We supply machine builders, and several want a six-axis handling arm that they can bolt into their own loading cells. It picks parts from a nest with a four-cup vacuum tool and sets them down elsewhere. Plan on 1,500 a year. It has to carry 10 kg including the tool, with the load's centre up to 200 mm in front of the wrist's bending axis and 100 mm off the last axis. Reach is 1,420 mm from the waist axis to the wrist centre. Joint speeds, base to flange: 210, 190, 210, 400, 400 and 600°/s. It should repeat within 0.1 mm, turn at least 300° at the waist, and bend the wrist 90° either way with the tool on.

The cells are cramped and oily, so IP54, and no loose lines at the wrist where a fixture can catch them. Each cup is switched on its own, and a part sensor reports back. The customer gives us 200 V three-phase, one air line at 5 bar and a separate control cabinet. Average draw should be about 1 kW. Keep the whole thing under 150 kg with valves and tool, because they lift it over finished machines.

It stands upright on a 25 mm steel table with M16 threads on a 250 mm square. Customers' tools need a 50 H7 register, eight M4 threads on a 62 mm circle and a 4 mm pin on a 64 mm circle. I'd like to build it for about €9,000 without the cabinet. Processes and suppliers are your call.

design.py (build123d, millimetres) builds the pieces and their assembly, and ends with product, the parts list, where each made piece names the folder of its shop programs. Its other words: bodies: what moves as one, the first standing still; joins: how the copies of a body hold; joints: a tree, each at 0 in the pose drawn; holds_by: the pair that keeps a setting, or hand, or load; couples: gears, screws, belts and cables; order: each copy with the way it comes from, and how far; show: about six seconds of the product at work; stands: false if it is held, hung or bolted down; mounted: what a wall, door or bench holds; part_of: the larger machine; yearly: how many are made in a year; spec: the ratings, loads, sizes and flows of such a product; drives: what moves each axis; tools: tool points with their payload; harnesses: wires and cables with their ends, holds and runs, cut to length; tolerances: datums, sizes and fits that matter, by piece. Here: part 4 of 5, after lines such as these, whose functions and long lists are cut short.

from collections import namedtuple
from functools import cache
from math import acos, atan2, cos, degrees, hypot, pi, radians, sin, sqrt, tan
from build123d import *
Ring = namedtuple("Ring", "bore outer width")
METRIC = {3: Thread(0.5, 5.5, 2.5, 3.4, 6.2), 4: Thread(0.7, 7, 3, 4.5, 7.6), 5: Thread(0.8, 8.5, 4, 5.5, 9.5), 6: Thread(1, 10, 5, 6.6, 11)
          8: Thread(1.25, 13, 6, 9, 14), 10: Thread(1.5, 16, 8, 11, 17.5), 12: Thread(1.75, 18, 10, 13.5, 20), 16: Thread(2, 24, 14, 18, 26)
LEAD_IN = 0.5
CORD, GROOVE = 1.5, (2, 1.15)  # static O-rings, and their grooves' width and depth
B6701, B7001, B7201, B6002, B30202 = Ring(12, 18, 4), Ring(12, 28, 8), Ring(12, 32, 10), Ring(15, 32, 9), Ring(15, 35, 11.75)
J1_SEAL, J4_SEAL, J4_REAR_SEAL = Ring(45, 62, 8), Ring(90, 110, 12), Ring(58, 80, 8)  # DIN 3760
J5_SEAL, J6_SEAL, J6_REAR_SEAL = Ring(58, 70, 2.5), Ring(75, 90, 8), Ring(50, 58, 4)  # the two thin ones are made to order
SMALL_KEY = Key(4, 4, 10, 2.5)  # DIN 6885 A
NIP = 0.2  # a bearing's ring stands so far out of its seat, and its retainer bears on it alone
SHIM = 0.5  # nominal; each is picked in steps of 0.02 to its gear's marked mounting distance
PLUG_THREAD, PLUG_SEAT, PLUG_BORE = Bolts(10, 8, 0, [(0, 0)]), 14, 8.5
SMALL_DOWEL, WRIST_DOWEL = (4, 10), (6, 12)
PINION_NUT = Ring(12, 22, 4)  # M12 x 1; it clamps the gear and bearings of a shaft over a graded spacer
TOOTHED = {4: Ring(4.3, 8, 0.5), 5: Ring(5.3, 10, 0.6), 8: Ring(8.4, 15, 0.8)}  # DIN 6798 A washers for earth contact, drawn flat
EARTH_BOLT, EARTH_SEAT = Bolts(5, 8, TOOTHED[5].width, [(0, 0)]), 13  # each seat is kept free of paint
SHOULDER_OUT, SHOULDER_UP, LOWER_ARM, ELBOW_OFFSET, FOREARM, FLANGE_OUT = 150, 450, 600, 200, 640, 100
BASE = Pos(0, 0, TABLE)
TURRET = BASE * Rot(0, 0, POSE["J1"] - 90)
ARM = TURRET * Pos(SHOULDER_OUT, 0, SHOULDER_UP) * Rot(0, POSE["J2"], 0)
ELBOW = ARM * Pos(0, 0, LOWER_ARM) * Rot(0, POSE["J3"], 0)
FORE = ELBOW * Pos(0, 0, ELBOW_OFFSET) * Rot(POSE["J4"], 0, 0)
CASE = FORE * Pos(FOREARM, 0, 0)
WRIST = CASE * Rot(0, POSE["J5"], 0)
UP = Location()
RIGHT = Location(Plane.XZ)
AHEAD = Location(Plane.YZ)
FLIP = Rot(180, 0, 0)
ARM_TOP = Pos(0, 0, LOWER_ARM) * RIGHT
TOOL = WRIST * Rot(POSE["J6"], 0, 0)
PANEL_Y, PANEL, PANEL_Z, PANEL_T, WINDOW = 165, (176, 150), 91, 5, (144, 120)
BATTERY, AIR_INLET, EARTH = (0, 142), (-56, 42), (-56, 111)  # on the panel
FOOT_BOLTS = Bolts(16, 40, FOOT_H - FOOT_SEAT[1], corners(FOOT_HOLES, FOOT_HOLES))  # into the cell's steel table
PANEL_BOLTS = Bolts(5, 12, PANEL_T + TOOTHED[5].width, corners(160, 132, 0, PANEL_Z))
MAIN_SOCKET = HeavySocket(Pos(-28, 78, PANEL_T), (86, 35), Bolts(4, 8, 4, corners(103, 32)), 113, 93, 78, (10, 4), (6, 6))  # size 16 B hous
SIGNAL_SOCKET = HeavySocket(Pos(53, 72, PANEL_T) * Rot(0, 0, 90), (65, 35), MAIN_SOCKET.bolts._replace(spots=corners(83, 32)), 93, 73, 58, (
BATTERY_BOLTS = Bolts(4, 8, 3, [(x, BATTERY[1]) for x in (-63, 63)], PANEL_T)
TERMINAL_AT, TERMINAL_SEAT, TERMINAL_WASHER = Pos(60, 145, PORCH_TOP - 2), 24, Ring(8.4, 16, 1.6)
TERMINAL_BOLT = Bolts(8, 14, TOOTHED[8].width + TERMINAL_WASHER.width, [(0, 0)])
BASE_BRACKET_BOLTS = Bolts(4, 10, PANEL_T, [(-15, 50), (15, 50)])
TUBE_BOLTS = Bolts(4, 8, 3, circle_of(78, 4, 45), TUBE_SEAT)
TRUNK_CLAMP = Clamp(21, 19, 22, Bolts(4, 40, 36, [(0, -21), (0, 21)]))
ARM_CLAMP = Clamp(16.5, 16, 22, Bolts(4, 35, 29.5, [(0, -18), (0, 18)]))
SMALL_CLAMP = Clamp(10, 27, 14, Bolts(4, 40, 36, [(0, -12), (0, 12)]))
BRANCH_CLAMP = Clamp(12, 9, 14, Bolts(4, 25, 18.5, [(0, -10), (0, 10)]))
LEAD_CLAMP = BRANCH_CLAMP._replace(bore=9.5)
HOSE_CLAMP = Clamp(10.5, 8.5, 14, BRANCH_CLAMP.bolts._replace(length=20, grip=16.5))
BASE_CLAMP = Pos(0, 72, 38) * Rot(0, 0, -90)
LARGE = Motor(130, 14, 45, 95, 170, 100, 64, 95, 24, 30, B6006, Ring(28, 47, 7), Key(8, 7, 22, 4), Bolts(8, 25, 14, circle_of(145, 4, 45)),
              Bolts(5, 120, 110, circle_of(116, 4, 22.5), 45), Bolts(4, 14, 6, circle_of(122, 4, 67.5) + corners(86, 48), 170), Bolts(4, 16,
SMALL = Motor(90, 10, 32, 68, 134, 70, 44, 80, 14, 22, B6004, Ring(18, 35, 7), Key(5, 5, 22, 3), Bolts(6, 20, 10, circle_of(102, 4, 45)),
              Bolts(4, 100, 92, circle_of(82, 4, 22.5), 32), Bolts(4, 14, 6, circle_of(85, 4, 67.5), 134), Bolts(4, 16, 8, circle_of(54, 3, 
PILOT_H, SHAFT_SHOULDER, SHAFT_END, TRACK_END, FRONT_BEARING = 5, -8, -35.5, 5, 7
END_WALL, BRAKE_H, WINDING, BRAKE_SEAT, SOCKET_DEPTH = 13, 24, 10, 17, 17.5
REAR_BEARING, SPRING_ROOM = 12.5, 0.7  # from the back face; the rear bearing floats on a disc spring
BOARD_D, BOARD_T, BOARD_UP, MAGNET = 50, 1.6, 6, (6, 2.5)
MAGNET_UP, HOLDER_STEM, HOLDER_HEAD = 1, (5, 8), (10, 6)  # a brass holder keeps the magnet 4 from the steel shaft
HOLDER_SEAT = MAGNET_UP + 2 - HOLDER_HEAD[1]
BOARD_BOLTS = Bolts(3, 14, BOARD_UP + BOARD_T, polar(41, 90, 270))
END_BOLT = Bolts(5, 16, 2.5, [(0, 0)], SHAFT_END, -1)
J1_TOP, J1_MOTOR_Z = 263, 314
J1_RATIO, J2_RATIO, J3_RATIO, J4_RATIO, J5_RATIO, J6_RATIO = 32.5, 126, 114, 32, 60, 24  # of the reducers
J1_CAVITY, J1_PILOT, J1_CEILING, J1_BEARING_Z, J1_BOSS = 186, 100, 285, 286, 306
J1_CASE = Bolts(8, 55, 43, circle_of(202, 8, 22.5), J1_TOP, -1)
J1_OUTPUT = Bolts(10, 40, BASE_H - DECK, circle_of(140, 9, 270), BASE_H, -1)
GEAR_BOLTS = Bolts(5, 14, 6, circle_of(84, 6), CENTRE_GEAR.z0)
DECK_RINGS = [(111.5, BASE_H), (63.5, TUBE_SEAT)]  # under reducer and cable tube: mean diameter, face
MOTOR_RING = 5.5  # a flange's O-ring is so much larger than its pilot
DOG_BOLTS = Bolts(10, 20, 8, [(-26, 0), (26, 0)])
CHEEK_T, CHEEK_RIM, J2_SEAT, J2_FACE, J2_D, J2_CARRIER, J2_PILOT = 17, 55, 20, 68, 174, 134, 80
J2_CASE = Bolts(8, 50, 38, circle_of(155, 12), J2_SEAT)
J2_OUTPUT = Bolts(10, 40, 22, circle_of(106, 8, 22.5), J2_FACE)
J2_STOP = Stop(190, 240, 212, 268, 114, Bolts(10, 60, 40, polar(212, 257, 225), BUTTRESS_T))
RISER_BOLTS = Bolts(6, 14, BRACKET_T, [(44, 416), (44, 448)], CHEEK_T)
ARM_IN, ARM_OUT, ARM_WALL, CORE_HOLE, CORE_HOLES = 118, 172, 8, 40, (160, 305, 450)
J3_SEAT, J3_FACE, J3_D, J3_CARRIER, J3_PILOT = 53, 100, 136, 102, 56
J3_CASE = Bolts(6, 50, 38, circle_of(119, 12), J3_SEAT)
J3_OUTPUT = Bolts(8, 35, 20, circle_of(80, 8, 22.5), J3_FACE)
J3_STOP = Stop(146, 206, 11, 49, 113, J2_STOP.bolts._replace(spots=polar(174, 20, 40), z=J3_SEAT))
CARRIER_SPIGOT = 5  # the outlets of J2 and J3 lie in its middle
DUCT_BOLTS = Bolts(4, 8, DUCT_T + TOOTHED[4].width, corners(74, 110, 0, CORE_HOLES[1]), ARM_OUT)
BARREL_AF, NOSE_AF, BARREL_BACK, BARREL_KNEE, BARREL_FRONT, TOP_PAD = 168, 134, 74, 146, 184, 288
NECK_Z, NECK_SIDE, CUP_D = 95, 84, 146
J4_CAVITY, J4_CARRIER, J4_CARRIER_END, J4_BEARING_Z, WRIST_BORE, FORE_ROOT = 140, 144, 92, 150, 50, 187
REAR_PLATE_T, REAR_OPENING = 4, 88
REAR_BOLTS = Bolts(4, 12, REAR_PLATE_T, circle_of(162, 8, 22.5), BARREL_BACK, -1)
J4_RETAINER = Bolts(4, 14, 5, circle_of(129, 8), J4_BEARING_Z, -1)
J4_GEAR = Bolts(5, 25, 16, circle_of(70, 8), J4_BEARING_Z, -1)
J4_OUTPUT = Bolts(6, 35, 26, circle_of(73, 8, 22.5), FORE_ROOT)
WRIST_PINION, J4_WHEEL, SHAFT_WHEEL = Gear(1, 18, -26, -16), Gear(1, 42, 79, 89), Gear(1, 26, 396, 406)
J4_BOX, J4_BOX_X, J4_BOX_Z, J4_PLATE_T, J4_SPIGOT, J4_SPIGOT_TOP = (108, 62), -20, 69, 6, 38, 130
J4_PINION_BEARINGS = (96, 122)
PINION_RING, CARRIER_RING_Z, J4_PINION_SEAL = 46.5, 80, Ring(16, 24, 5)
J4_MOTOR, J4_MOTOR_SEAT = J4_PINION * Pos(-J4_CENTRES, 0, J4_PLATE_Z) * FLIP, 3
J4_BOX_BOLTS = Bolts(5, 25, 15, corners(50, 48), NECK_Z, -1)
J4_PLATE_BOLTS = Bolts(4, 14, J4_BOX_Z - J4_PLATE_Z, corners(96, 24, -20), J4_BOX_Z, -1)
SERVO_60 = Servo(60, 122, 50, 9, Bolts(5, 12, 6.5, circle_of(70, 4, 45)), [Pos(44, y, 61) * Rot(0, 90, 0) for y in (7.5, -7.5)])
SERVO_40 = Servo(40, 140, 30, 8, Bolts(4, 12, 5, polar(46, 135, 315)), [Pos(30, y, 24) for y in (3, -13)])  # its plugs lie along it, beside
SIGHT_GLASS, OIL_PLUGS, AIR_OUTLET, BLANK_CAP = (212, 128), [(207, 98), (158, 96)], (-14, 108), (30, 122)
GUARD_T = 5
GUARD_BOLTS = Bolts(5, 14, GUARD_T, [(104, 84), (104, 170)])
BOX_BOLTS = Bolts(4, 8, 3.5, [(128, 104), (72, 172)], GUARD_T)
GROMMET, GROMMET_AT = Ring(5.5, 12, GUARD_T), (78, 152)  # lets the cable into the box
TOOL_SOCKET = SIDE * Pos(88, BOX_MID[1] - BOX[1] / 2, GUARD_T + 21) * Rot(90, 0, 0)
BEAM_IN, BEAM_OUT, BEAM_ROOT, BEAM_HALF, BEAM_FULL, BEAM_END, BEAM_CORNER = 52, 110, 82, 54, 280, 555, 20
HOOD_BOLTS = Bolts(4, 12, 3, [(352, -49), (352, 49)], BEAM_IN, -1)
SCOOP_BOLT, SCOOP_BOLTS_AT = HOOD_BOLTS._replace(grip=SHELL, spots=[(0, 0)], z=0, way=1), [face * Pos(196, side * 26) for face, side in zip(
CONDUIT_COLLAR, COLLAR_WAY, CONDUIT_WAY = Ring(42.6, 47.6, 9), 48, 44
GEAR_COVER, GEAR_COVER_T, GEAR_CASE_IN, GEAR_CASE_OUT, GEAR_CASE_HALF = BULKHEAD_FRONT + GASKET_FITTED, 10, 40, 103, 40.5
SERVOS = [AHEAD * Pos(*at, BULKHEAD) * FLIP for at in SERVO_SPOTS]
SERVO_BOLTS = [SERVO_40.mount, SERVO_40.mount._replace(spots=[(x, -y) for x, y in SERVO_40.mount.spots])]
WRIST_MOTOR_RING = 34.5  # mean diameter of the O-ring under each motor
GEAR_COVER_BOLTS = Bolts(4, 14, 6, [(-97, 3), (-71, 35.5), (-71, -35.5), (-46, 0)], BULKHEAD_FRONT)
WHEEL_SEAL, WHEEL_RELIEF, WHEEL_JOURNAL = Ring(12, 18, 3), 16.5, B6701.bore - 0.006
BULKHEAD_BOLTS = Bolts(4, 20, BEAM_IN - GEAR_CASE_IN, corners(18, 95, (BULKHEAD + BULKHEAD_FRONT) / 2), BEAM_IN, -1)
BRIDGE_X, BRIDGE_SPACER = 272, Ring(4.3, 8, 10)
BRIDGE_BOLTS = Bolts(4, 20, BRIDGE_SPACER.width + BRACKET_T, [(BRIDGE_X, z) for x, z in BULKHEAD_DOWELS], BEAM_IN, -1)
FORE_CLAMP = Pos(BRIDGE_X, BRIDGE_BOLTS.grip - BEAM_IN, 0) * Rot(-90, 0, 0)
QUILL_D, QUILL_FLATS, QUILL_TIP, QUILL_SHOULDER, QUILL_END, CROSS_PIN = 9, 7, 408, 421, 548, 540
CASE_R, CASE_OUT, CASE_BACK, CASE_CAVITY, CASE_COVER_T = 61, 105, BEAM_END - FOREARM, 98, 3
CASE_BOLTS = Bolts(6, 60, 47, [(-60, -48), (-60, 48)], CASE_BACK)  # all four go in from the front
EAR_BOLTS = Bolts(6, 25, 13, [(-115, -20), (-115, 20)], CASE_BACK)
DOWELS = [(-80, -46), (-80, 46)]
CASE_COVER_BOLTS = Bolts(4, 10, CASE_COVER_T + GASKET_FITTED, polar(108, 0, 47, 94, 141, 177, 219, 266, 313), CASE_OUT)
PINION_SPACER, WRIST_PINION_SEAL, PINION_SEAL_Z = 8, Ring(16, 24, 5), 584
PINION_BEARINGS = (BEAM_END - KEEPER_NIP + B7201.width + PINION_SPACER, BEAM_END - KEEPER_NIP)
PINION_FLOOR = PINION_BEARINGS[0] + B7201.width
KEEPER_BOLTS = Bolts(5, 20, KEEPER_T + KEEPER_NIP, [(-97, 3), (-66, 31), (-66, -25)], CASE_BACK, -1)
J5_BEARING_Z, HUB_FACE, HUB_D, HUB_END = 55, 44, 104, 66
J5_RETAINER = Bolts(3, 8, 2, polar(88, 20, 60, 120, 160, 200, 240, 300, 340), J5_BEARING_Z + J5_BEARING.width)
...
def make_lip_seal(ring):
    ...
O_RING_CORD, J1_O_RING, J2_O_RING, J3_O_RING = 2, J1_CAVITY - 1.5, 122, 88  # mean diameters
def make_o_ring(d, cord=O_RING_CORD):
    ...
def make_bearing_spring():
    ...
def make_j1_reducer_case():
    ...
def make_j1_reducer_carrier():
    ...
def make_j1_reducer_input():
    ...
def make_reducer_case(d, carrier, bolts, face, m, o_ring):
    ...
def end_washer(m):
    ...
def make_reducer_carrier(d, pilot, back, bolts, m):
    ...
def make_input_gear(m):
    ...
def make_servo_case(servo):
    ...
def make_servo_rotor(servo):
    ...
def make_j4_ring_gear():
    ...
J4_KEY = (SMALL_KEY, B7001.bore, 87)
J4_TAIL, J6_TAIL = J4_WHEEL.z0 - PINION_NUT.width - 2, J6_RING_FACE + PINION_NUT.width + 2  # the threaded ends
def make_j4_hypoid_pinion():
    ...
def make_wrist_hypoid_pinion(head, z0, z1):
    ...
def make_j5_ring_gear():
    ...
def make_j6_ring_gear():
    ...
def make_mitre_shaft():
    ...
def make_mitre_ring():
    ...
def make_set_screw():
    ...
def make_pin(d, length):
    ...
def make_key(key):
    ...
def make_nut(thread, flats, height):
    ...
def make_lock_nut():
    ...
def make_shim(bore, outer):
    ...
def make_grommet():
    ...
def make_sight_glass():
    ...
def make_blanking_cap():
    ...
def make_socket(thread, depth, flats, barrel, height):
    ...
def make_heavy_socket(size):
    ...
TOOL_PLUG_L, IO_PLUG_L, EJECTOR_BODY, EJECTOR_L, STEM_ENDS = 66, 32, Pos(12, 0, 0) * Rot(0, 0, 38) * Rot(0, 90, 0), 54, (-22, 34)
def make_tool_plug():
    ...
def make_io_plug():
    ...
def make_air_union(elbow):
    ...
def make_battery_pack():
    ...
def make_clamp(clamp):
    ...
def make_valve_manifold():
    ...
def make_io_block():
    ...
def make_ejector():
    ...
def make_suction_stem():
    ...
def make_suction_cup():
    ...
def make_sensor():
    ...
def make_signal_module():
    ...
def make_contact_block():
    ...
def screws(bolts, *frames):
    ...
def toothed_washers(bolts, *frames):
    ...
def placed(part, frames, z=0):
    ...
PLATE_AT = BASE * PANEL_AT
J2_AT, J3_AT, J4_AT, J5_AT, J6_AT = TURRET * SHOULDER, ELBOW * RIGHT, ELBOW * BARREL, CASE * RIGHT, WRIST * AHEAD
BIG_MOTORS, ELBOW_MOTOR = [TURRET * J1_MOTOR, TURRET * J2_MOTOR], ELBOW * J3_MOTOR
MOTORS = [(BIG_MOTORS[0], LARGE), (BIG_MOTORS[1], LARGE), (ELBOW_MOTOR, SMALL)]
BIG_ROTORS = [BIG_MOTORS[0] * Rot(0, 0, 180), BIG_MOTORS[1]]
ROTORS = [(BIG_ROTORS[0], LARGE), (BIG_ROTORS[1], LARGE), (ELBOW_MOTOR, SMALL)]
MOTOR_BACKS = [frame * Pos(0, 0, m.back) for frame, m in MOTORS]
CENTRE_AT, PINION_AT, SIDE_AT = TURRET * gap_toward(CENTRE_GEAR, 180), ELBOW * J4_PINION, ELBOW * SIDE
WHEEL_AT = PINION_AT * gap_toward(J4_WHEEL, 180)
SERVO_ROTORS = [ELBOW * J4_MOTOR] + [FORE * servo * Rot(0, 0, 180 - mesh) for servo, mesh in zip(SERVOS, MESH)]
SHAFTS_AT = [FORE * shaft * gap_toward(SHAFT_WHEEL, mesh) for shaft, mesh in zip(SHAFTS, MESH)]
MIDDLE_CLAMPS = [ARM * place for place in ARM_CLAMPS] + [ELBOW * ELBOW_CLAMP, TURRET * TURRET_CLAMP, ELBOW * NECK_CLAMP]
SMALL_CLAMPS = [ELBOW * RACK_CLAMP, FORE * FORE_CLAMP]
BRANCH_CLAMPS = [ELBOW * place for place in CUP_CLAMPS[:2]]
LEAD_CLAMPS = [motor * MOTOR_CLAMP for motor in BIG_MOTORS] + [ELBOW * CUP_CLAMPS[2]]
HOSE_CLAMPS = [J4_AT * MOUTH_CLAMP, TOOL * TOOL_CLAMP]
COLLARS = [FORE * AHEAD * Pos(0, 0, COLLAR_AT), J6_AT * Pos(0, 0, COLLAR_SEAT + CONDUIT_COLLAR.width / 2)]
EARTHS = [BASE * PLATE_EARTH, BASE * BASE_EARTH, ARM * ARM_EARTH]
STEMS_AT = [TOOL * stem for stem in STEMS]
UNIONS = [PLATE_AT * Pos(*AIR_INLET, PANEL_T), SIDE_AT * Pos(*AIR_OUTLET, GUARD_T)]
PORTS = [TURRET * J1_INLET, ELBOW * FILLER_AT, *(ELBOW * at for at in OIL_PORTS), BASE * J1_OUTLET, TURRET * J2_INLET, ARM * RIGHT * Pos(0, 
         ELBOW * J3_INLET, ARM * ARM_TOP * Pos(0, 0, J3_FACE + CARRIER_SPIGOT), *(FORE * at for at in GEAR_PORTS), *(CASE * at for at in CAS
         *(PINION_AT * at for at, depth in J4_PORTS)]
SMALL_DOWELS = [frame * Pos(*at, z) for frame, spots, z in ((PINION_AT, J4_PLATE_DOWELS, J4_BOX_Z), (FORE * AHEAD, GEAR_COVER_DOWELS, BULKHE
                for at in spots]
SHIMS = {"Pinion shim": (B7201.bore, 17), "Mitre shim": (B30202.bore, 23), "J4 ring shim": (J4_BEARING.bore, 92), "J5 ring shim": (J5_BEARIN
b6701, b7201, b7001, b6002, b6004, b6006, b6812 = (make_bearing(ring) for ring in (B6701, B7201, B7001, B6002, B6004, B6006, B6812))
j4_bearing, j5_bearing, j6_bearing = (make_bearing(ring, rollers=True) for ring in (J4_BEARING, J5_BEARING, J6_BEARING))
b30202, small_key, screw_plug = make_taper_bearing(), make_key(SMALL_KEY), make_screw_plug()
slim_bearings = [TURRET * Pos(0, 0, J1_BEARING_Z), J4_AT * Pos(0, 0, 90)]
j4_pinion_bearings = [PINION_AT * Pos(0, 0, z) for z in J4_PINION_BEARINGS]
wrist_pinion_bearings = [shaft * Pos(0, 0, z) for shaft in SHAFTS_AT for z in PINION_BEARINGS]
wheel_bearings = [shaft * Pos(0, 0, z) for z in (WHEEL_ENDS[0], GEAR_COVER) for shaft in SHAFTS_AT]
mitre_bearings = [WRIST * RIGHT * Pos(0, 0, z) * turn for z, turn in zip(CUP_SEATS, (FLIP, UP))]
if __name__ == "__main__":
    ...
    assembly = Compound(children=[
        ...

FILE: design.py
        PLATE_AT * SIGNAL_SOCKET.place * make_heavy_socket(SIGNAL_SOCKET),  # Signal socket-1
        *screws(SIGNAL_SOCKET.bolts, PLATE_AT * SIGNAL_SOCKET.place),  # Socket screw
        PLATE_AT * Pos(*BATTERY, PANEL_T) * make_battery_case(),  # Battery case-1
        PLATE_AT * Pos(*BATTERY, PANEL_T) * make_battery_gasket(),  # Battery gasket-1
        PLATE_AT * Pos(*BATTERY, PANEL_T) * make_battery_pack(),  # Battery pack-1
        *screws(BATTERY_BOLTS, PLATE_AT),  # Socket screw
        BASE * make_base_bracket(),  # Base bracket-1
        *screws(BASE_BRACKET_BOLTS, PLATE_AT),  # Base bracket screw
        *screws(EARTH_BOLT, *EARTHS),  # Earth screw
        *toothed_washers(EARTH_BOLT, *EARTHS),  # Toothed washer
        *screws(TERMINAL_BOLT, BASE * TERMINAL_AT),  # Earth terminal screw
        *toothed_washers(TERMINAL_BOLT, BASE * TERMINAL_AT),  # Terminal toothed washer
        BASE * TERMINAL_AT * make_ring(TERMINAL_WASHER),  # Terminal washer-1
        UNIONS[0] * make_air_union(False),  # Air inlet-1
        UNIONS[1] * make_air_union(True),  # Air outlet-1
        *placed(make_nut(14, 17, 4), UNIONS, -PANEL_T - 4),  # Union nut

        BASE * make_j1_reducer_carrier(),  # J1 reducer carrier-1
        TURRET * make_j1_reducer_case(),  # J1 reducer case-1
        CENTRE_AT * make_j1_reducer_input(),  # J1 reducer input-1
        TURRET * Pos(0, 0, J1_TOP + 3) * make_o_ring(J1_O_RING),  # J1 O-ring-1
        *screws(J1_OUTPUT, BASE),  # J1 output screw
        *screws(J1_CASE, TURRET),  # J1 case screw
        CENTRE_AT * make_centre_gear(),  # Centre gear-1
        *screws(GEAR_BOLTS, CENTRE_AT),  # Centre gear screw
        TURRET * make_turret(),  # Turret-1
        *placed(b6812[0], slim_bearings),  # Slim bearing outer
        *placed(b6812[1], slim_bearings),  # Slim bearing inner
        TURRET * Pos(0, 0, J1_BOSS) * FLIP * make_lip_seal(J1_SEAL),  # J1 seal-1
        BIG_ROTORS[0] * make_j1_pinion(),  # J1 pinion-1
        *placed(screw_plug, PORTS),  # Lubricant plug
        TURRET * make_riser_bracket(),  # Riser bracket-1
        *screws(RISER_BOLTS, TURRET * RIGHT),  # Bracket screw
        J2_AT * make_stop_block(),  # Stop block-1
        *screws(J2_STOP.bolts, J2_AT),  # Stop screw
        J3_AT * make_j3_stop_block(),  # J3 stop block-1
        *screws(J3_STOP.bolts, J3_AT),  # Stop screw

        *placed(make_large_front_bracket(), BIG_MOTORS),  # Large front bracket
        *placed(make_stator(LARGE), BIG_MOTORS),  # Large stator
        *placed(make_large_rear_housing(), BIG_MOTORS),  # Large rear housing
        *placed(make_large_encoder_cap(), BIG_MOTORS),  # Large encoder cap
        *placed(make_large_cap_gasket(), BIG_MOTORS),  # Large cap gasket
        *placed(make_large_motor_shaft(), BIG_ROTORS),  # Large motor shaft
        *placed(make_rotor(LARGE), BIG_ROTORS),  # Large rotor
        *placed(make_brake(LARGE), BIG_MOTORS),  # Large brake
        *placed(make_brake_disc(LARGE), BIG_ROTORS),  # Large brake disc
        *placed(b6006[0], BIG_MOTORS, FRONT_BEARING),  # Large front bearing outer
        *placed(b6006[1], BIG_MOTORS, FRONT_BEARING),  # Large front bearing inner
        *placed(make_lip_seal(LARGE.seal), [frame * FLIP for frame in BIG_MOTORS], PILOT_H - LARGE.seal.width),  # Large motor seal
        *placed(make_o_ring(LARGE.pilot + MOTOR_RING, CORD), BIG_MOTORS, GROOVE[1] / 2),  # Large motor O-ring
        *placed(make_key(LARGE.key), [frame * key_place(*motor_keys(LARGE)[0]) for frame in BIG_ROTORS]),  # Large shaft key
        *placed(make_ring(end_washer(LARGE)), BIG_ROTORS, SHAFT_END - END_BOLT.grip),  # Large end washer
        *screws(LARGE.tie, *BIG_MOTORS),  # Large tie screw
        *screws(LARGE.mount, *BIG_MOTORS),  # Large motor screw
        ELBOW_MOTOR * make_small_front_bracket(),  # Small front bracket-1
        ELBOW_MOTOR * make_stator(SMALL),  # Small stator-1
        ELBOW_MOTOR * make_small_rear_housing(),  # Small rear housing-1
        ELBOW_MOTOR * make_small_encoder_cap(),  # Small encoder cap-1
        ELBOW_MOTOR * make_small_cap_gasket(),  # Small cap gasket-1
        ELBOW_MOTOR * make_small_motor_shaft(),  # Small motor shaft-1
        ELBOW_MOTOR * make_rotor(SMALL),  # Small rotor-1
        ELBOW_MOTOR * make_brake(SMALL),  # Small brake-1
        ELBOW_MOTOR * make_brake_disc(SMALL),  # Small brake disc-1
        ELBOW_MOTOR * Pos(0, 0, FRONT_BEARING) * b6004[0],  # Small front bearing outer-1
        ELBOW_MOTOR * Pos(0, 0, FRONT_BEARING) * b6004[1],  # Small front bearing inner-1
        ELBOW_MOTOR * Pos(0, 0, SMALL.seal.width - PILOT_H) * FLIP * make_lip_seal(SMALL.seal),  # Small motor seal-1
        ELBOW_MOTOR * Pos(0, 0, GROOVE[1] / 2) * make_o_ring(SMALL.pilot + MOTOR_RING, CORD),  # Small motor O-ring-1
        ELBOW_MOTOR * key_place(*motor_keys(SMALL)[0]) * make_key(SMALL.key),  # Small shaft key-1
        ELBOW_MOTOR * Pos(0, 0, SHAFT_END - END_BOLT.grip) * make_ring(end_washer(SMALL)),  # Small end washer-1
        *screws(SMALL.tie, ELBOW_MOTOR),  # Small tie screw
        *screws(SMALL.mount, ELBOW_MOTOR),  # Small motor screw
        *placed(b6002[0], MOTOR_BACKS, -REAR_BEARING),  # Rear bearing outer
        *placed(b6002[1], MOTOR_BACKS, -REAR_BEARING),  # Rear bearing inner
        *placed(make_bearing_spring(), MOTOR_BACKS, B6002.width - REAR_BEARING),  # Bearing spring
        *placed(small_key, [frame * key_place(*motor_keys(m)[1]) for frame, m in ROTORS]),  # Key
        *[screw for frame, m in MOTORS for screw in screws(m.brake, frame)],  # Brake screw
        *[screw for frame, m in MOTORS for screw in screws(m.cap, frame)],  # Cap screw
        *screws(END_BOLT, *(frame for frame, m in ROTORS)),  # Shaft end screw
        *placed(make_magnet_holder(), MOTOR_BACKS, HOLDER_SEAT),  # Magnet holder
        *placed(make_pin(*MAGNET), MOTOR_BACKS, MAGNET_UP),  # Encoder magnet
        *placed(make_encoder_board(), MOTOR_BACKS, BOARD_UP),  # Encoder board
        *placed(make_ring(Ring(3.2, 6, BOARD_UP)), [back * Pos(*spot) for back in MOTOR_BACKS for spot in BOARD_BOLTS.spots]),  # Board spacer
        *screws(BOARD_BOLTS, *MOTOR_BACKS),  # Board screw
        *placed(make_socket(16, SOCKET_DEPTH, 20, 17, 16), [frame * power_socket_at(m) for frame, m in MOTORS]),  # Power socket
        *placed(make_socket(12, 7, 15, 12, 14), [frame * encoder_socket_at(m) for frame, m in MOTORS]),  # Encoder socket
        *placed(make_nut(12, 15, 2.8), [frame * encoder_socket_at(m) for frame, m in MOTORS], -5.75),  # Encoder socket nut

        J2_AT * make_reducer_case(J2_D, J2_CARRIER, J2_CASE, J2_FACE, LARGE, J2_O_RING),  # J2 reducer case-1
        ARM * RIGHT * make_reducer_carrier(J2_CARRIER, J2_PILOT, J2_SEAT, J2_OUTPUT, LARGE),  # J2 reducer carrier-1
        BIG_ROTORS[1] * make_input_gear(LARGE),  # J2 reducer input-1
        J2_AT * Pos(0, 0, J2_SEAT + 0.75) * make_o_ring(J2_O_RING),  # J2 O-ring-1
        *screws(J2_CASE, J2_AT),  # J2 case screw
        *screws(J2_OUTPUT, ARM * RIGHT),  # J2 output screw
        ARM * make_lower_arm(),  # Lower arm-1
        ARM * RIGHT * Pos(0, CORE_HOLES[1], ARM_OUT) * make_cable_cover(),  # Cable cover-1
        *screws(DUCT_BOLTS, ARM * RIGHT),  # Cable cover screw
        *toothed_washers(DUCT_BOLTS, ARM * RIGHT),  # Cover toothed washer
        J3_AT * make_reducer_case(J3_D, J3_CARRIER, J3_CASE, J3_FACE, SMALL, J3_O_RING),  # J3 reducer case-1
        ARM * ARM_TOP * make_reducer_carrier(J3_CARRIER, J3_PILOT, J3_SEAT, J3_OUTPUT, SMALL),  # J3 reducer carrier-1
        ELBOW_MOTOR * make_input_gear(SMALL),  # J3 reducer input-1
        J3_AT * Pos(0, 0, J3_SEAT + 0.75) * make_o_ring(J3_O_RING),  # J3 O-ring-1
        *screws(J3_CASE, J3_AT),  # J3 case screw
        *screws(J3_OUTPUT, ARM * ARM_TOP),  # J3 output screw

        ELBOW * make_elbow_housing(),  # Elbow housing-1
        J4_AT * Pos(0, 0, J4_BEARING_Z) * j4_bearing[0],  # J4 bearing outer-1
        J4_AT * Pos(0, 0, J4_BEARING_Z) * j4_bearing[1],  # J4 bearing inner-1
        J4_AT * make_j4_retainer(),  # J4 retainer-1
        *screws(J4_RETAINER, J4_AT),  # J4 retainer screw
        J4_AT * Pos(0, 0, BARREL_FRONT) * FLIP * make_lip_seal(J4_SEAL),  # J4 seal-1
        FORE * AHEAD * make_j4_spindle(),  # J4 spindle-1
        FORE * AHEAD * make_j4_ring_gear(),  # J4 ring gear-1
        FORE * AHEAD * Pos(0, 0, J4_BEARING_Z - SHIM) * make_shim(*SHIMS["J4 ring shim"]),  # J4 ring shim-1
        *placed(make_shim(*SHIMS["Pinion shim"]), [WHEEL_AT * Pos(0, 0, J4_SPIGOT_TOP), *(shaft * Pos(0, 0, PINION_FLOOR) for shaft in SHAFTS_AT)]),  # Pinion shim
        *screws(J4_GEAR, FORE * AHEAD),  # J4 gear screw
        J4_AT * make_bearing_carrier(),  # Bearing carrier-1
        J4_AT * Pos(0, 0, CARRIER_RING_Z + GROOVE[0] / 2) * make_o_ring(J4_CARRIER - GROOVE[1], CORD),  # Carrier O-ring-1
        J4_AT * Pos(0, 0, 78) * make_lip_seal(J4_REAR_SEAL),  # J4 rear seal-1
        J4_AT * make_rear_plate(),  # Rear plate-1
        *screws(REAR_BOLTS._replace(spots=REAR_BOLTS.spots[:7]), J4_AT),  # Rear plate screw
        SIDE_AT * Pos(*SIGHT_GLASS, 3) * make_sight_glass(),  # Sight glass-1
        PINION_AT * make_pinion_housing(),  # Pinion housing-1
        PINION_AT * Pos(0, 0, NECK_Z + GROOVE[1] / 2) * make_o_ring(PINION_RING, CORD),  # Pinion O-ring-1
        PINION_AT * Pos(0, 0, 112) * make_lip_seal(J4_PINION_SEAL),  # J4 pinion seal-1
        *screws(J4_BOX_BOLTS, PINION_AT),  # Pinion housing screw
        *placed(b7001[0], j4_pinion_bearings),  # J4 pinion bearing outer
        *placed(b7001[1], j4_pinion_bearings),  # J4 pinion bearing inner
        j4_pinion_bearings[0] * Pos(0, 0, B7001.width) * make_ring(Ring(12.2, 16, J4_PINION_BEARINGS[1] - J4_PINION_BEARINGS[0] - B7001.width)),  # J4 pinion spacer-1
        WHEEL_AT * make_j4_hypoid_pinion(),  # J4 hypoid pinion-1
        WHEEL_AT * make_j4_wheel(),  # J4 wheel-1
        *placed(small_key, [WHEEL_AT * key_place(*J4_KEY)]),  # Key
        PINION_AT * make_motor_gasket(),  # Motor gasket-1
        PINION_AT * make_motor_plate(),  # Motor plate-1
        *screws(J4_PLATE_BOLTS, PINION_AT),  # Motor plate screw
        *placed(make_pin(*SMALL_DOWEL), SMALL_DOWELS, -SMALL_DOWEL[1] / 2),  # Small dowel

        ELBOW * J4_MOTOR * make_servo_case(SERVO_60),  # J4 motor-1
        ELBOW * J4_MOTOR * Pos(0, 0, -GROOVE[1] / 2) * make_o_ring(SERVO_60.pilot + MOTOR_RING, CORD),  # J4 motor O-ring-1
        SERVO_ROTORS[0] * make_servo_rotor(SERVO_60),  # J4 motor rotor-1
        *screws(SERVO_60.mount, ELBOW * J4_MOTOR),  # J4 motor screw
        SERVO_ROTORS[0] * make_j4_motor_pinion(),  # J4 motor pinion-1
        *placed(make_wrist_pinion(), SERVO_ROTORS[1:]),  # Wrist pinion
        *placed(make_set_screw(), [rotor * AHEAD * Pos(0, SET_SCREW_Z, servo.shaft / 2 + HUB_WALL) for rotor, servo in zip(SERVO_ROTORS, (SERVO_60, SERVO_40, SERVO_40))]),  # Set screw
        SIDE_AT * make_guard(),  # Guard-1
        *screws(GUARD_BOLTS, SIDE_AT),  # Guard screw
        SIDE_AT * Pos(*BLANK_CAP, GUARD_T) * make_blanking_cap(),  # Blanking cap-1
        SIDE_AT * make_connector_box(),  # Connector box-1
        SIDE_AT * make_box_gasket(),  # Box gasket-1
        SIDE_AT * Pos(*GROMMET_AT) * make_grommet(),  # Grommet-1
        *screws(BOX_BOLTS, SIDE_AT),  # Box screw
        ELBOW * TOOL_SOCKET * make_socket(20, 9, 32, 30, 16),  # Tool socket-1
        ELBOW * TOOL_SOCKET * Pos(0, 0, -7.05) * make_nut(20, 24, 4),  # Tool socket nut-1
        ELBOW * TOOL_SOCKET * make_tool_plug(),  # Tool plug-1
        ELBOW * make_elbow_bracket(),  # Elbow bracket-1
        *screws(ELBOW_BRACKET_BOLTS, J3_AT),  # Bracket screw
        ELBOW * make_valve_bracket(),  # Valve bracket-1
        *screws(RACK_BOLTS, ELBOW * AHEAD),  # Valve bracket screw
        *screws(RACK_TOP_BOLT, J4_AT),  # Valve bracket top screw
        *placed(make_ring(Ring(5.3, 10, REAR_PLATE_T)), [ELBOW * AHEAD * Pos(*spot) for spot in RACK_BOLTS.spots], RACK_FOOT),  # Valve bracket spacer
        ELBOW * RACK * make_valve_manifold(),  # Valve manifold-1
        *screws(MANIFOLD_BOLTS, ELBOW * RACK),  # Manifold screw
        ELBOW * RACK * make_io_block(),  # IO block-1
        *screws(IO_BOLTS, ELBOW * RACK),  # IO block screw
        *placed(make_ejector(), [ELBOW * place for place in EJECTORS]),  # Ejector
        *placed(make_io_plug(), [ELBOW * place for place in IO_PLUGS]),  # IO plug

        FORE * make_forearm(),  # Forearm-1
        *screws(J4_OUTPUT, FORE * AHEAD),  # Forearm screw
        FORE * make_forearm_cover(),  # Forearm cover-1
        *screws(HOOD_BOLTS, FORE * RIGHT),  # Forearm cover screw
        *screws(SCOOP_BOLT, *(FORE * place for place in SCOOP_BOLTS_AT)),  # Forearm cover screw
        FORE * make_motor_bracket(),  # Motor bracket-1
        *screws(BULKHEAD_BOLTS, FORE * RIGHT),  # Motor bracket screw
        *placed(make_servo_case(SERVO_40), [FORE * servo for servo in SERVOS]),  # Wrist motor
        *placed(make_o_ring(WRIST_MOTOR_RING, CORD), [FORE * servo for servo in SERVOS], -GROOVE[1] / 2),  # Wrist motor O-ring
        *placed(make_servo_rotor(SERVO_40), SERVO_ROTORS[1:]),  # Wrist motor rotor
        *[screw for servo, bolts in zip(SERVOS, SERVO_BOLTS) for screw in screws(bolts, FORE * servo)],  # Wrist motor screw
        *placed(b6701[0], wheel_bearings),  # Shaft bearing outer
        *placed(b6701[1], wheel_bearings),  # Shaft bearing inner
        *placed(make_shaft_wheel(), SHAFTS_AT),  # Shaft wheel
        FORE * AHEAD * make_gear_gasket(),  # Gear gasket-1
        FORE * make_gear_cover(),  # Gear cover-1
        *screws(GEAR_COVER_BOLTS, FORE * AHEAD),  # Gear cover screw
        FORE * AHEAD * make_conduit_guide(),  # Conduit guide-1
        *placed(make_ring(CONDUIT_COLLAR, edge=LEAD_IN), COLLARS, -CONDUIT_COLLAR.width / 2),  # Conduit collar
        *placed(make_lip_seal(WHEEL_SEAL), [shaft * Pos(0, 0, GEAR_COVER + GEAR_COVER_T) * FLIP for shaft in SHAFTS_AT]),  # Wheel seal
        *placed(make_drive_shaft(), SHAFTS_AT),  # Drive shaft
        *placed(make_ring(Ring(1.8, 3, 14)), [shaft * AHEAD * Pos(0, CROSS_PIN) for shaft in SHAFTS_AT], -7),  # Cross pin
        FORE * FORE_CLAMP * make_clamp_bridge(),  # Clamp bridge-1
        *placed(make_ring(BRIDGE_SPACER), [FORE * RIGHT * Pos(*at) for at in BRIDGE_BOLTS.spots], BEAM_IN - BRIDGE_SPACER.width),  # Bridge spacer
        *screws(BRIDGE_BOLTS, FORE * RIGHT),  # Bridge screw

        CASE * make_wrist_case(),  # Wrist case-1
        *screws(CASE_BOLTS, CASE * AHEAD),  # Wrist case screw
        *screws(EAR_BOLTS, CASE * AHEAD),  # Wrist ear screw
        *placed(make_pin(*WRIST_DOWEL), [CASE * AHEAD * Pos(*spot) for spot in DOWELS], CASE_BACK - WRIST_DOWEL[1] / 2),  # Wrist dowel
        J5_AT * make_wrist_gasket(),  # Wrist gasket-1
        J5_AT * make_wrist_cover(),  # Wrist cover-1
        *screws(CASE_COVER_BOLTS, J5_AT),  # Wrist cover screw
        SHAFTS_AT[0] * make_wrist_hypoid_pinion(12.5, 600, 615),  # J5 hypoid pinion-1
        SHAFTS_AT[1] * make_wrist_hypoid_pinion(9.5, 613, 632),  # J6 hypoid pinion-1
        *placed(b7201[0], wrist_pinion_bearings),  # Wrist pinion bearing outer
        *placed(b7201[1], wrist_pinion_bearings),  # Wrist pinion bearing inner
        *placed(make_bearing_spacer(), SHAFTS_AT, PINION_BEARINGS[1] + B7201.width),  # Bearing spacer
        *placed(make_ring(Ring(12.2, 17, PINION_SPACER)), SHAFTS_AT, PINION_BEARINGS[1] + B7201.width),  # Preload spacer
        *placed(make_lock_nut(), SHAFTS_AT, PINION_BEARINGS[1] - PINION_NUT.width),  # Pinion nut
        *placed(make_lock_nut(), [WHEEL_AT * Pos(0, 0, J4_WHEEL.z0) * FLIP, WRIST * RIGHT * Pos(0, 0, J6_RING_FACE)]),  # Pinion nut
        *placed(make_lip_seal(WRIST_PINION_SEAL), SHAFTS_AT, PINION_SEAL_Z),  # Wrist pinion seal
        CASE * AHEAD * make_bearing_keeper(),  # Bearing keeper-1
        *screws(KEEPER_BOLTS, CASE * AHEAD),  # Keeper screw
        J5_AT * Pos(0, 0, J5_BEARING_Z) * j5_bearing[0],  # J5 bearing outer-1
        J5_AT * Pos(0, 0, J5_BEARING_Z) * j5_bearing[1],  # J5 bearing inner-1
        J5_AT * make_j5_retainer(),  # J5 retainer-1
        *screws(J5_RETAINER, J5_AT),  # J5 retainer screw
        J5_AT * Pos(0, 0, BEAM_IN) * make_lip_seal(J5_SEAL),  # J5 seal-1
        WRIST * RIGHT * make_j5_hub(),  # J5 hub-1
        *screws(HUB_BOLTS, WRIST * RIGHT),  # Hub screw
        WRIST * RIGHT * make_j5_ring_gear(),  # J5 ring gear-1
        WRIST * RIGHT * Pos(0, 0, J5_RETAINER.z) * make_shim(*SHIMS["J5 ring shim"]),  # J5 ring shim-1
        *screws(J5_GEAR, WRIST * RIGHT),  # J5 gear screw
        *placed(b30202[0], mitre_bearings),  # Mitre bearing outer
        *placed(b30202[1], mitre_bearings),  # Mitre bearing inner
        WRIST * RIGHT * Pos(0, 0, CUP_SEATS[0] - CONE_SHORT) * make_ring(Ring(15.2, 20, HUB_RIB + 2 * CONE_SHORT)),  # Mitre spacer-1
        WRIST * RIGHT * make_mitre_shaft(),  # Mitre shaft-1
        *placed(make_shim(*SHIMS["Mitre shim"]), [WRIST * RIGHT * Pos(0, 0, z) for z in (MITRE_BACK, CONE_END)]),  # Mitre shim
        WRIST * RIGHT * make_j6_ring_gear(),  # J6 ring gear-1
        WRIST * make_wrist_housing(),  # Wrist housing-1
        J6_AT * make_conduit_holder(),  # Conduit holder-1
        *screws(HOLDER_BOLTS, J6_AT),  # Conduit holder screw
        WRIST * RIGHT * make_conduit_cradle(),  # Conduit cradle-1
        *screws(CRADLE_BOLTS, WRIST * RIGHT),  # Cradle screw
        J6_AT * Pos(0, 0, MITRE_FLOOR - J6_REAR_SEAL.width) * make_lip_seal(J6_REAR_SEAL),  # J6 rear seal-1
        J6_AT * Pos(0, 0, J6_BEARING_Z) * j6_bearing[0],  # J6 bearing outer-1
        J6_AT * Pos(0, 0, J6_BEARING_Z) * j6_bearing[1],  # J6 bearing inner-1
        J6_AT * make_flange_housing(),  # Flange housing-1
        J6_AT * Pos(0, 0, HEAD_FRONT + NIP - GROOVE[1] / 2) * make_o_ring(NOSE_RING, CORD),  # Nose O-ring-1
        *screws(NOSE_BOLTS, J6_AT),  # Flange housing screw
        J6_AT * Pos(0, 0, NOSE_END) * FLIP * make_lip_seal(J6_SEAL),  # J6 seal-1
        TOOL * AHEAD * make_mitre_ring(),  # Mitre ring-1
        TOOL * AHEAD * Pos(0, 0, J6_BEARING_Z - SHIM) * make_shim(*SHIMS["Mitre ring shim"]),  # Mitre ring shim-1
        TOOL * AHEAD * make_tool_flange(),  # Tool flange-1
        TOOL * AHEAD * Pos(0, 0, MITRE_BOLTS.z + GROOVE[1] / 2) * make_o_ring(FLANGE_RING, CORD),  # Flange O-ring-1
        *screws(MITRE_BOLTS, TOOL * AHEAD),  # Mitre screw

        TOOL * AHEAD * make_tool_adapter(),  # Tool adapter-1
        TOOL * AHEAD * Pos(*TOOL_PIN[0], FLANGE_OUT - 4.5) * make_pin(4, 8),  # Tool dowel-1
        *screws(TOOL_BOLTS, TOOL * AHEAD),  # Adapter screw
        TOOL * make_tool_plate(),  # Tool plate-1
        *screws(TOOL_PLATE_BOLTS, TOOL * AHEAD),  # Tool plate screw
        *placed(make_stem_holder(), STEMS_AT),  # Stem holder
        *screws(STEM_BOLTS, *(stem * RIGHT for stem in STEMS_AT)),  # Stem holder screw
        *placed(make_suction_stem(), STEMS_AT[:4]),  # Suction stem
        *placed(make_suction_cup(), STEMS_AT[:4], STEM_ENDS[1]),  # Suction cup
        STEMS_AT[4] * make_sensor(),  # Part sensor-1
        *placed(make_nut(10, 13, 3), STEMS_AT, -HOLDER[1] / 2 - 3),  # Stem nut
        TOOL * MODULE_AT * make_signal_module(),  # Signal module-1
        TOOL * MODULE_AT * make_contact_block(),  # Contact block-1
        *screws(MODULE_BOLTS, TOOL * MODULE_AT),  # Module screw

        BASE * BASE_CLAMP * make_clamp(TRUNK_CLAMP),  # Trunk clamp-1
        *screws(TRUNK_CLAMP.bolts, BASE * BASE_CLAMP),  # Trunk clamp screw
        *placed(make_clamp(ARM_CLAMP), MIDDLE_CLAMPS),  # Arm clamp
        *screws(ARM_CLAMP.bolts, *MIDDLE_CLAMPS),  # Arm clamp screw
        *placed(make_clamp(SMALL_CLAMP), SMALL_CLAMPS),  # Small clamp
        *screws(SMALL_CLAMP.bolts, *SMALL_CLAMPS),  # Small clamp screw
        *placed(make_clamp(BRANCH_CLAMP), BRANCH_CLAMPS),  # Branch clamp
        *screws(BRANCH_CLAMP.bolts, *BRANCH_CLAMPS),  # Branch clamp screw
        *placed(make_clamp(LEAD_CLAMP), LEAD_CLAMPS),  # Lead clamp
        *screws(LEAD_CLAMP.bolts, *LEAD_CLAMPS),  # Lead clamp screw
        *placed(make_clamp(HOSE_CLAMP), HOSE_CLAMPS),  # Hose clamp
        *screws(HOSE_CLAMP.bolts, HOSE_CLAMPS[0]),  # Hose clamp screw
        *screws(TOOL_CLAMP_BOLTS, HOSE_CLAMPS[1]),  # Tool clamp screw
    ])


# ======== Product

def copies(text):
    """'Pin-1..3, Nut-2' as a list of names."""
    names = []
    for item in text.split(", "):
        name, _, numbers = item.rpartition("-")
        first, _, last = numbers.partition("..")
        names += [item] if item.startswith("@") else [f"{name}-{k}" for k in range(int(first), int(last or first) + 1)]
    return names


def spot(frame, x=0, y=0, z=0):
    return [round(v, 3) for v in (frame * Pos(x, y, z)).position]


def way(frame, x=0, y=0, z=0):
    return [round(v, 7) for v in ((frame * Pos(x, y, z)).position - frame.position).normalized()]


YELLOW, GREY, BLACK, RED = "#f7c21a paint", "#4c4a48 paint", "#19191b paint", "#c81e3c plastic"
A356, AL, SHEET, ALLOY, C45 = "aluminium A356", "aluminium 6061-T6", "mild steel S235", "alloy steel 42CrMo4", "steel C45"
MADE = {
    "Base": ("cast iron", GREY), "Turret": (A356, YELLOW), "Lower arm": (A356, YELLOW), "Elbow housing": (A356, YELLOW), "Forearm": (A356, YELLOW),
    "Wrist case": (A356, YELLOW), "Wrist housing": (A356, YELLOW),
    "Large front bracket": (A356, BLACK), "Small front bracket": (A356, BLACK), "Large rear housing": (A356, BLACK), "Small rear housing": (A356, BLACK),
    "Large motor shaft": (ALLOY, "steel"), "Small motor shaft": (ALLOY, "steel"), "Large encoder cap": ("PA6-GF30", RED), "Small encoder cap": ("PA6-GF30", RED),
    "Encoder board": ("FR4", "green"), "Battery case": ("ABS", "black plastic"), "Connector box": ("ABS", "#f7c21a plastic"), "Forearm cover": ("ABS", "#f7c21a plastic"),
    "Cable tube": (C45, "steel"), "Stop block": (AL, BLACK), "J4 spindle": (C45, "steel"), "J5 hub": (C45, "steel"), "Tool flange": (C45, "blackened steel"),
    "Centre gear": (ALLOY, "steel"), "J1 pinion": (ALLOY, "steel"), "J4 wheel": (ALLOY, "steel"), "J4 motor pinion": (ALLOY, "steel"), "Wrist pinion": (ALLOY, "steel"), "Drive shaft": (ALLOY, "steel"),
    "Bearing carrier": (AL, "#2a2a2c paint"), "Bearing spacer": (C45, "steel"), "J5 retainer": (C45, "steel"), "Flange housing": (AL, BLACK), "Tool adapter": (AL, "#6d6e72 paint"),
    "Pinion housing": (AL, YELLOW), "Motor bracket": (AL, "aluminium"), "Conduit holder": (AL, YELLOW), "Stem holder": (AL, "aluminium"),
    "Connector plate": (SHEET, GREY), "Base bracket": (SHEET, "zinc steel"), "Riser bracket": (SHEET, YELLOW), "Cable cover": ("steel DC01", YELLOW),
    "J4 retainer": (SHEET, "blackened steel"), "Rear plate": (SHEET, "#55585e paint"), "Motor plate": (SHEET, "blackened steel"), "Guard": (SHEET, YELLOW),
    "Elbow bracket": ("structural steel S355", YELLOW), "Valve bracket": (SHEET, "zinc steel"), "Clamp bridge": (SHEET, "zinc steel"), "Wrist cover": (SHEET, YELLOW),
    "Bearing keeper": (SHEET, "blackened steel"), "Tool plate": ("aluminium 5052-H32", "aluminium"),
    **{f"{name} gasket": ("rubber NBR", "black rubber") for name in ("Wrist", "Gear", "Panel", "Battery", "Box", "Large cap", "Small cap")},
    "Gear cover": (AL, "aluminium"), "Shaft wheel": (ALLOY, "steel"), "J1 dog": (C45, "blackened steel"), "J3 stop block": (AL, BLACK), "Magnet holder": ("brass C360", "brass"),
    "Conduit cradle": (SHEET, YELLOW), "Conduit guide": (AL, "aluminium"), "Motor gasket": ("rubber NBR", "black rubber"),
}
# Every screw goes in with medium-strength threadlocker.
SCREWS = {
    "Foot bolt": FOOT_BOLTS, "Panel screw": PANEL_BOLTS, "Socket screw": MAIN_SOCKET.bolts, "Base bracket screw": BASE_BRACKET_BOLTS, "Earth screw": EARTH_BOLT,
    "J1 output screw": J1_OUTPUT, "J1 case screw": J1_CASE, "Centre gear screw": GEAR_BOLTS, "Bracket screw": RISER_BOLTS, "Stop screw": J2_STOP.bolts,
    "Large tie screw": LARGE.tie, "Large motor screw": LARGE.mount, "Small tie screw": SMALL.tie, "Small motor screw": SMALL.mount, "Brake screw": LARGE.brake,
    "Cap screw": LARGE.cap, "Shaft end screw": END_BOLT, "Board screw": BOARD_BOLTS, "J2 case screw": J2_CASE, "J2 output screw": J2_OUTPUT,
    "Cable cover screw": DUCT_BOLTS, "J3 case screw": J3_CASE, "J3 output screw": J3_OUTPUT, "J4 retainer screw": J4_RETAINER, "J4 gear screw": J4_GEAR,
    "Rear plate screw": REAR_BOLTS, "Pinion housing screw": J4_BOX_BOLTS, "Motor plate screw": J4_PLATE_BOLTS,
    "J4 motor screw": SERVO_60.mount, "Guard screw": GUARD_BOLTS, "Box screw": BOX_BOLTS, "Valve bracket screw": RACK_BOLTS, "Valve bracket top screw": RACK_TOP_BOLT, "Manifold screw": MANIFOLD_BOLTS,
    "IO block screw": IO_BOLTS, "Forearm screw": J4_OUTPUT, "Forearm cover screw": HOOD_BOLTS, "Motor bracket screw": BULKHEAD_BOLTS, "Wrist motor screw": SERVO_40.mount,
    "Bridge screw": BRIDGE_BOLTS, "Wrist case screw": CASE_BOLTS, "Wrist cover screw": CASE_COVER_BOLTS, "Keeper screw": KEEPER_BOLTS, "J5 retainer screw": J5_RETAINER,
    "Hub screw": HUB_BOLTS, "J5 gear screw": J5_GEAR, "Conduit holder screw": HOLDER_BOLTS, "Flange housing screw": NOSE_BOLTS, "Mitre screw": MITRE_BOLTS,
    "Adapter screw": TOOL_BOLTS, "Tool plate screw": TOOL_PLATE_BOLTS, "Stem holder screw": STEM_BOLTS, "Module screw": MODULE_BOLTS,
    "Trunk clamp screw": TRUNK_CLAMP.bolts, "Arm clamp screw": ARM_CLAMP.bolts, "Small clamp screw": SMALL_CLAMP.bolts,
    "Cable tube screw": TUBE_BOLTS, "Dog screw": DOG_BOLTS, "Gear cover screw": GEAR_COVER_BOLTS, "Wrist ear screw": EAR_BOLTS, "Cradle screw": CRADLE_BOLTS,
    "Branch clamp screw": BRANCH_CLAMP.bolts, "Lead clamp screw": LEAD_CLAMP.bolts, "Hose clamp screw": HOSE_CLAMP.bolts, "Tool clamp screw": TOOL_CLAMP_BOLTS, "Earth terminal screw": TERMINAL_BOLT,
}
BEARINGS = {  # what it is sold as, grams
    "Slim bearing": ("ball bearing 6812, 60 x 78 x 10", 104), "Large front bearing": ("sealed ball bearing 6006-2RZ C3, 30 x 55 x 13", 116), "Small front bearing": ("sealed ball bearing 6004-2RZ C3, 20 x 42 x 12", 69),
    "Rear bearing": ("sealed ball bearing 6002-2RZ C3, 15 x 32 x 9", 30), "Shaft bearing": ("ball bearing 6701-2RS, 12 x 18 x 4", 3),
    "J4 pinion bearing": ("angular contact ball bearing 7001 A, 12 x 28 x 8, 5.8 kN", 22), "Wrist pinion bearing": ("sealed angular contact ball bearing 7201 B, 12 x 32 x 10, 7.4 kN", 37),
    "Mitre bearing": ("taper roller bearing 30202, 15 x 35 x 11.75, 15.1 kN", 53), "J4 bearing": ("crossed roller bearing 80 x 120 x 16, split outer ring, 42.1 kN", 700),
    "J5 bearing": ("crossed roller bearing 50 x 80 x 13, split outer ring, 20.9 kN", 270), "J6 bearing": ("slim crossed roller bearing 70 x 86 x 8, 10 kN", 100),
}


def bought(name, grams, finish="steel", material="steel", threads=()):
    return {"bought": name, "grams": grams, "finish": finish, "material": material, **({"threads": list(threads)} if threads else {})}


def thread(male, d, pitch, z0, z1, frame=UP):
    return [{"male": male, "d": d, "pitch": pitch, "from": spot(frame, z=z0), "to": spot(frame, z=z1)}]


def tapped_for(bolts):
    return [thread(False, bolts.size, METRIC[bolts.size].pitch, bolts.z, bolts.z - bolts.way * thread_depth(bolts), Pos(x, y))[0] for x, y in bolts.spots]


RV1, RV2, RV3 = f"hollow cycloidal reducer {J1_RATIO}:1, 490 N m", f"cycloidal reducer {J2_RATIO}:1, 600 N m", f"cycloidal reducer {J3_RATIO}:1, 245 N m"
HYPOID4, HYPOID5, HYPOID6 = (f"hypoid reducer set {ratio}:1, lapped pair" for ratio in (J4_RATIO, J5_RATIO, J6_RATIO))
MITRES = "spiral mitre gearbox set 1:1, lapped pair"
MOTOR_60, MOTOR_40 = (f"AC servo motor 200 V {rating} at 5000 rpm, 6000 rpm at most, IP67, with shaft seal, 24 V brake and absolute encoder" for rating in ("400 W, 0.8 N m", "300 W, 0.57 N m"))
pieces = {
    **{name: {"folder": name.lower().replace(" ", "_"), "material": material, "finish": finish} for name, (material, finish) in MADE.items()},
    **{name: {"bought": f"ISO4762 M{bolts.size}x{bolts.length}", "finish": "blackened steel"} for name, bolts in SCREWS.items()},
    **{f"{name} {ring}": bought(sold, grams / 2, "ground steel", "bearing steel") for name, (sold, grams) in BEARINGS.items() for ring in ("outer", "inner")},
    **{name: bought("rotary shaft seal {} x {} x {}, type A, nbr".format(*ring), round(ring.outer * ring.width / 20), "black rubber", "rubber") for name, ring in {
        "J1 seal": J1_SEAL, "Large motor seal": LARGE.seal, "Small motor seal": SMALL.seal, "J4 seal": J4_SEAL, "J4 rear seal": J4_REAR_SEAL, "J5 seal": J5_SEAL,
        "J4 pinion seal": J4_PINION_SEAL, "J6 seal": J6_SEAL, "J6 rear seal": J6_REAR_SEAL, "Wrist pinion seal": WRIST_PINION_SEAL, "Wheel seal": WHEEL_SEAL}.items()},
    **{f"J{k} O-ring": {"bought": f"ORING {int(d - O_RING_CORD)}x{O_RING_CORD}", "material": "rubber NBR"} for k, d in enumerate((J1_O_RING, J2_O_RING, J3_O_RING), 1)},
    **{f"{name} O-ring": {"bought": f"ORING {int(d - CORD)}x{CORD}", "material": "rubber NBR"} for name, d in {
        "Deck": DECK_RINGS[0][0], "Tube": DECK_RINGS[1][0], "Large motor": LARGE.pilot + MOTOR_RING, "Small motor": SMALL.pilot + MOTOR_RING,
        "Carrier": J4_CARRIER - GROOVE[1], "Pinion": PINION_RING, "Nose": NOSE_RING, "J4 motor": SERVO_60.pilot + MOTOR_RING,
        "Wrist motor": WRIST_MOTOR_RING, "Flange": FLANGE_RING}.items()},
    **{name: bought(f"ground shim ring {bore} x {outer} x {SHIM}, graded", round((outer ** 2 - bore ** 2) / 325, 1)) for name, (bore, outer) in SHIMS.items()},
    **{name: bought("parallel key DIN6885 A {} x {} x {}, steel C45".format(*key), grams) for name, key, grams in (("Large shaft key", LARGE.key, 9), ("Small shaft key", SMALL.key, 4), ("Key", SMALL_KEY, 1))},
    **{name: bought(f"split cable clamp block, bore {clamp.bore}", clamp.bore, "black plastic", "PP") for name, clamp in (
        ("Trunk clamp", TRUNK_CLAMP), ("Arm clamp", ARM_CLAMP), ("Small clamp", SMALL_CLAMP), ("Branch clamp", BRANCH_CLAMP), ("Hose clamp", HOSE_CLAMP))},

    "Lead clamp": bought(f"split cable clamp block with silicone liner, bore {LEAD_CLAMP.bore}, 150 C", 17, BLACK, "aluminium"),
    **{name: bought(f"serrated lock washer DIN6798 A {TOOTHED[size].bore}", grams, "zinc steel", "spring steel") for name, size, grams in (
        ("Cover toothed washer", 4, 0.13), ("Toothed washer", 5, 0.25), ("Terminal toothed washer", 8, 0.7))},
    "Terminal washer": {"bought": "ISO7089 M8", "finish": "zinc steel"}, "Conduit collar": bought("split end collar for corrugated conduit 42.6", 4, "black plastic", "PA6"),
    "J1 reducer case": bought(RV1, 5400, "blackened steel"), "J1 reducer carrier": bought(RV1, 7600, threads=tapped_for(J1_OUTPUT)), "J1 reducer input": bought(RV1, 1100, threads=tapped_for(GEAR_BOLTS)),
    "J2 reducer case": bought(RV2, 3700, "blackened steel"), "J2 reducer carrier": bought(RV2, 4200, threads=tapped_for(J2_OUTPUT) + tapped_for(PLUG_THREAD._replace(z=J2_FACE + CARRIER_SPIGOT))), "J2 reducer input": bought(RV2, 270),
    "J3 reducer case": bought(RV3, 2200, "blackened steel"), "J3 reducer carrier": bought(RV3, 2100, threads=tapped_for(J3_OUTPUT) + tapped_for(PLUG_THREAD._replace(z=J3_FACE + CARRIER_SPIGOT))), "J3 reducer input": bought(RV3, 190),
    "Large stator": bought("frameless servo motor 130 x 50, 200 V, 6 N m, 4000 rpm", 4300, BLACK), "Large rotor": bought("frameless servo motor 130 x 50, 200 V, 6 N m, 4000 rpm", 950),
    "Small stator": bought("frameless servo motor 90 x 36, 200 V, 2.7 N m, 4000 rpm", 1550, BLACK), "Small rotor": bought("frameless servo motor 90 x 36, 200 V, 2.7 N m, 4000 rpm", 310),
    "Large brake": bought("spring-applied brake 12 N m, 24 V 18 W", 950, threads=tapped_for(LARGE.brake)), "Large brake disc": bought("spring-applied brake 12 N m, 24 V 18 W", 120),
    "Small brake": bought("spring-applied brake 4.5 N m, 24 V 11 W", 420, threads=tapped_for(SMALL.brake)), "Small brake disc": bought("spring-applied brake 4.5 N m, 24 V 11 W", 70),
    "Large end washer": bought("shaft end washer 5.5 x 30 x 2", 10), "Small end washer": bought("shaft end washer 5.5 x 20 x 2", 4),
    "Encoder magnet": bought("diametrically magnetised disc magnet {} x {}, N35H, 120 C".format(*MAGNET), 0.5, "nickel", "NdFeB"),
    "Board spacer": bought("aluminium spacer 3.2 x 6 x 6", 0.3, "aluminium", "aluminium"),
    "Power socket": bought("M17 power socket, 6 pins, 630 V 14 A", 25, "nickel", "brass", thread(True, 16, 1.5, 0, -SOCKET_DEPTH)),
    "Encoder socket": bought("M12 panel socket, 8 pins, with leads", 12, "nickel", "brass", thread(True, 12, 1, 0, -7)),
    "Encoder socket nut": bought("panel nut M12 x 1", 2, "nickel", "brass", thread(False, 12, 1, 0, 2.8)),
    "Main socket": bought("heavy-duty panel socket, size 16 B, insert 40 EEE, 40 crimp contacts and earth, 500 V 16 A", 260, "light grey paint", "aluminium"),
    "Signal socket": bought("heavy-duty panel socket, size 10 B, insert 42 DD, 42 gold-plated crimp contacts and earth, 250 V 10 A", 200, "light grey paint", "aluminium"),
    "Battery pack": bought("encoder backup battery, 4 x LR14, 6 V, with 0.5 A fuse and 2-pin socket", 280, "blue plastic"),
    "Air inlet": bought("push-in bulkhead union, 6 mm", 22, "nickel", "brass", thread(True, 14, 1, 0, -16)),
    "Air outlet": bought("push-in bulkhead elbow, 6 to 8 mm", 28, "#e9dccb plastic", "brass", thread(True, 14, 1, 0, -16)),
    "Union nut": bought("panel nut M14 x 1", 3, "nickel", "brass", thread(False, 14, 1, 0, 4)),
    "Lubricant plug": bought("screw plug M10 x 1.5 with sealing collar", 7, "blackened steel", threads=thread(True, 10, 1.5, 0, -8)),
    "Sight glass": bought("press-in oil sight glass 16", 4, "#7a4a32 plastic", "PC"), "Blanking cap": bought("push-in blanking cap 22", 6, "#d9d6cc plastic", "LDPE"),
    "J4 ring gear": bought(HYPOID4, 1000), "J4 hypoid pinion": bought(HYPOID4, 130, threads=thread(True, PINION_NUT.bore, 1, J4_TAIL, J4_WHEEL.z0 + 2)),
    "J5 ring gear": bought(HYPOID5, 220), "J6 ring gear": bought(HYPOID6, 80),
    **{f"J{k} hypoid pinion": bought(sold, grams, threads=thread(True, PINION_NUT.bore, 1, QUILL_END, BEAM_END + 1)) for k, sold, grams in ((5, HYPOID5, 72), (6, HYPOID6, 82))},
    "Pinion nut": bought("self-locking slotted nut M12 x 1", 7, threads=thread(False, PINION_NUT.bore, 1, 0, PINION_NUT.width)),
    "Preload spacer": bought("ground spacer ring 12.2 x 17 x 8, graded", 7), "Bridge spacer": bought("steel spacer 4.3 x 8 x 10", 3, "zinc steel"),
    "Buffer": bought("buffer pad 16 x 4, polyurethane 90 Shore A", 1, "black rubber", "rubber"), "Grommet": bought("cable grommet 5.5 x 12 x 5, nbr", 1, "black rubber", "rubber"),
    "Cable boot": bought("bell-mouth cable boot for 45 tube, bore 40, nbr", 11, "black rubber", "rubber"),
    "Mitre shaft": bought(MITRES, 360, threads=thread(True, PINION_NUT.bore, 1, J6_TAIL, J6_RING_FACE - 1)), "Mitre ring": bought(MITRES, 610, threads=tapped_for(MITRE_BOLTS)),
    "J4 motor": bought(MOTOR_60, 1400, BLACK), "J4 motor rotor": bought(MOTOR_60, 270), "Wrist motor": bought(MOTOR_40, 680, BLACK), "Wrist motor rotor": bought(MOTOR_40, 130),
    "Set screw": {"bought": "ISO4026 M3x4"}, "Cross pin": bought("slotted spring pin 3 x 14, ISO 8752", 0.5, "blackened steel", "spring steel"), "Wrist dowel": {"bought": "ISO2338 {}x{}".format(*WRIST_DOWEL)}, "Tool dowel": {"bought": "ISO2338 4x8"},
    "Small dowel": {"bought": "ISO2338 {}x{}".format(*SMALL_DOWEL)},
    "Tool socket": bought("round panel socket, 12 pins", 45, BLACK, "aluminium", thread(True, 20, 1, 0, -9) + thread(True, 30, 1.5, 3, 16)),
    "Tool socket nut": bought("panel nut M20 x 1", 6, "nickel", "brass", thread(False, 20, 1, 0, 4)),
    "Tool plug": bought("round cable plug, 12 pins", 90, "#2b2622 paint", "aluminium", thread(False, 30, 1.5, 4, 16)),
    "Valve manifold": bought("manifold with four solenoid valves 3/2, 24 V 1 W", 320, "#77787c paint", "aluminium"),
    "IO block": bought("sensor and valve distributor box, M12 ports, 24 V", 300, "#a39a88 plastic", "PBT-GF30", [thread(False, 12, 1, 0, -9, RACK.inverse() * place)[0] for place in IO_PLUGS]),
    "IO plug": bought("M12 cable plug, 4 pins", 12, "#f0d530 plastic", "PA6", thread(True, 12, 1, 0, -7)),
    "Ejector": bought("inline vacuum ejector with plug-in elbow", 12, "#f1dcd4 plastic", "PBT-GF30"),
    "Suction stem": bought("suction cup stem M10 x 1, 4 mm hose", 32, threads=thread(True, 10, 1, -12, 18)), "Suction cup": bought("suction cup 26, silicone", 4, "#e8e6e0 plastic", "silicone"),
    "Part sensor": bought("proximity sensor M10 x 1, 24 V, with lead", 18, "nickel", "brass", thread(True, 10, 1, -14, 22)),
    "Mitre spacer": bought("ground spacer ring 15.2 x 20 x 4, graded", 4), "J4 pinion spacer": bought("ground spacer ring 12.2 x 16 x 18, graded", 12),
    "Bearing spring": {**bought("disc spring for ball bearing 6002, 0.35 thick", 1, "blackened steel", "spring steel"), "flexible": True}, "Valve bracket spacer": bought("steel spacer 5.3 x 10 x 4", 2, "zinc steel"),
    "Stem nut": bought("thin nut M10 x 1", 2, threads=thread(False, 10, 1, 0, 3)),
    "Signal module": bought("tool signal module, 24 V", 90, "black plastic", "PA6"), "Contact block": bought("tool signal module, 24 V", 40, "#f4ee3a plastic", "PA6"),
}
pieces["Foot bolt"]["hosted"] = True
pieces["Stem holder"]["threads"] = thread(False, 10, 1, -HOLDER[1] / 2, HOLDER[1] / 2)
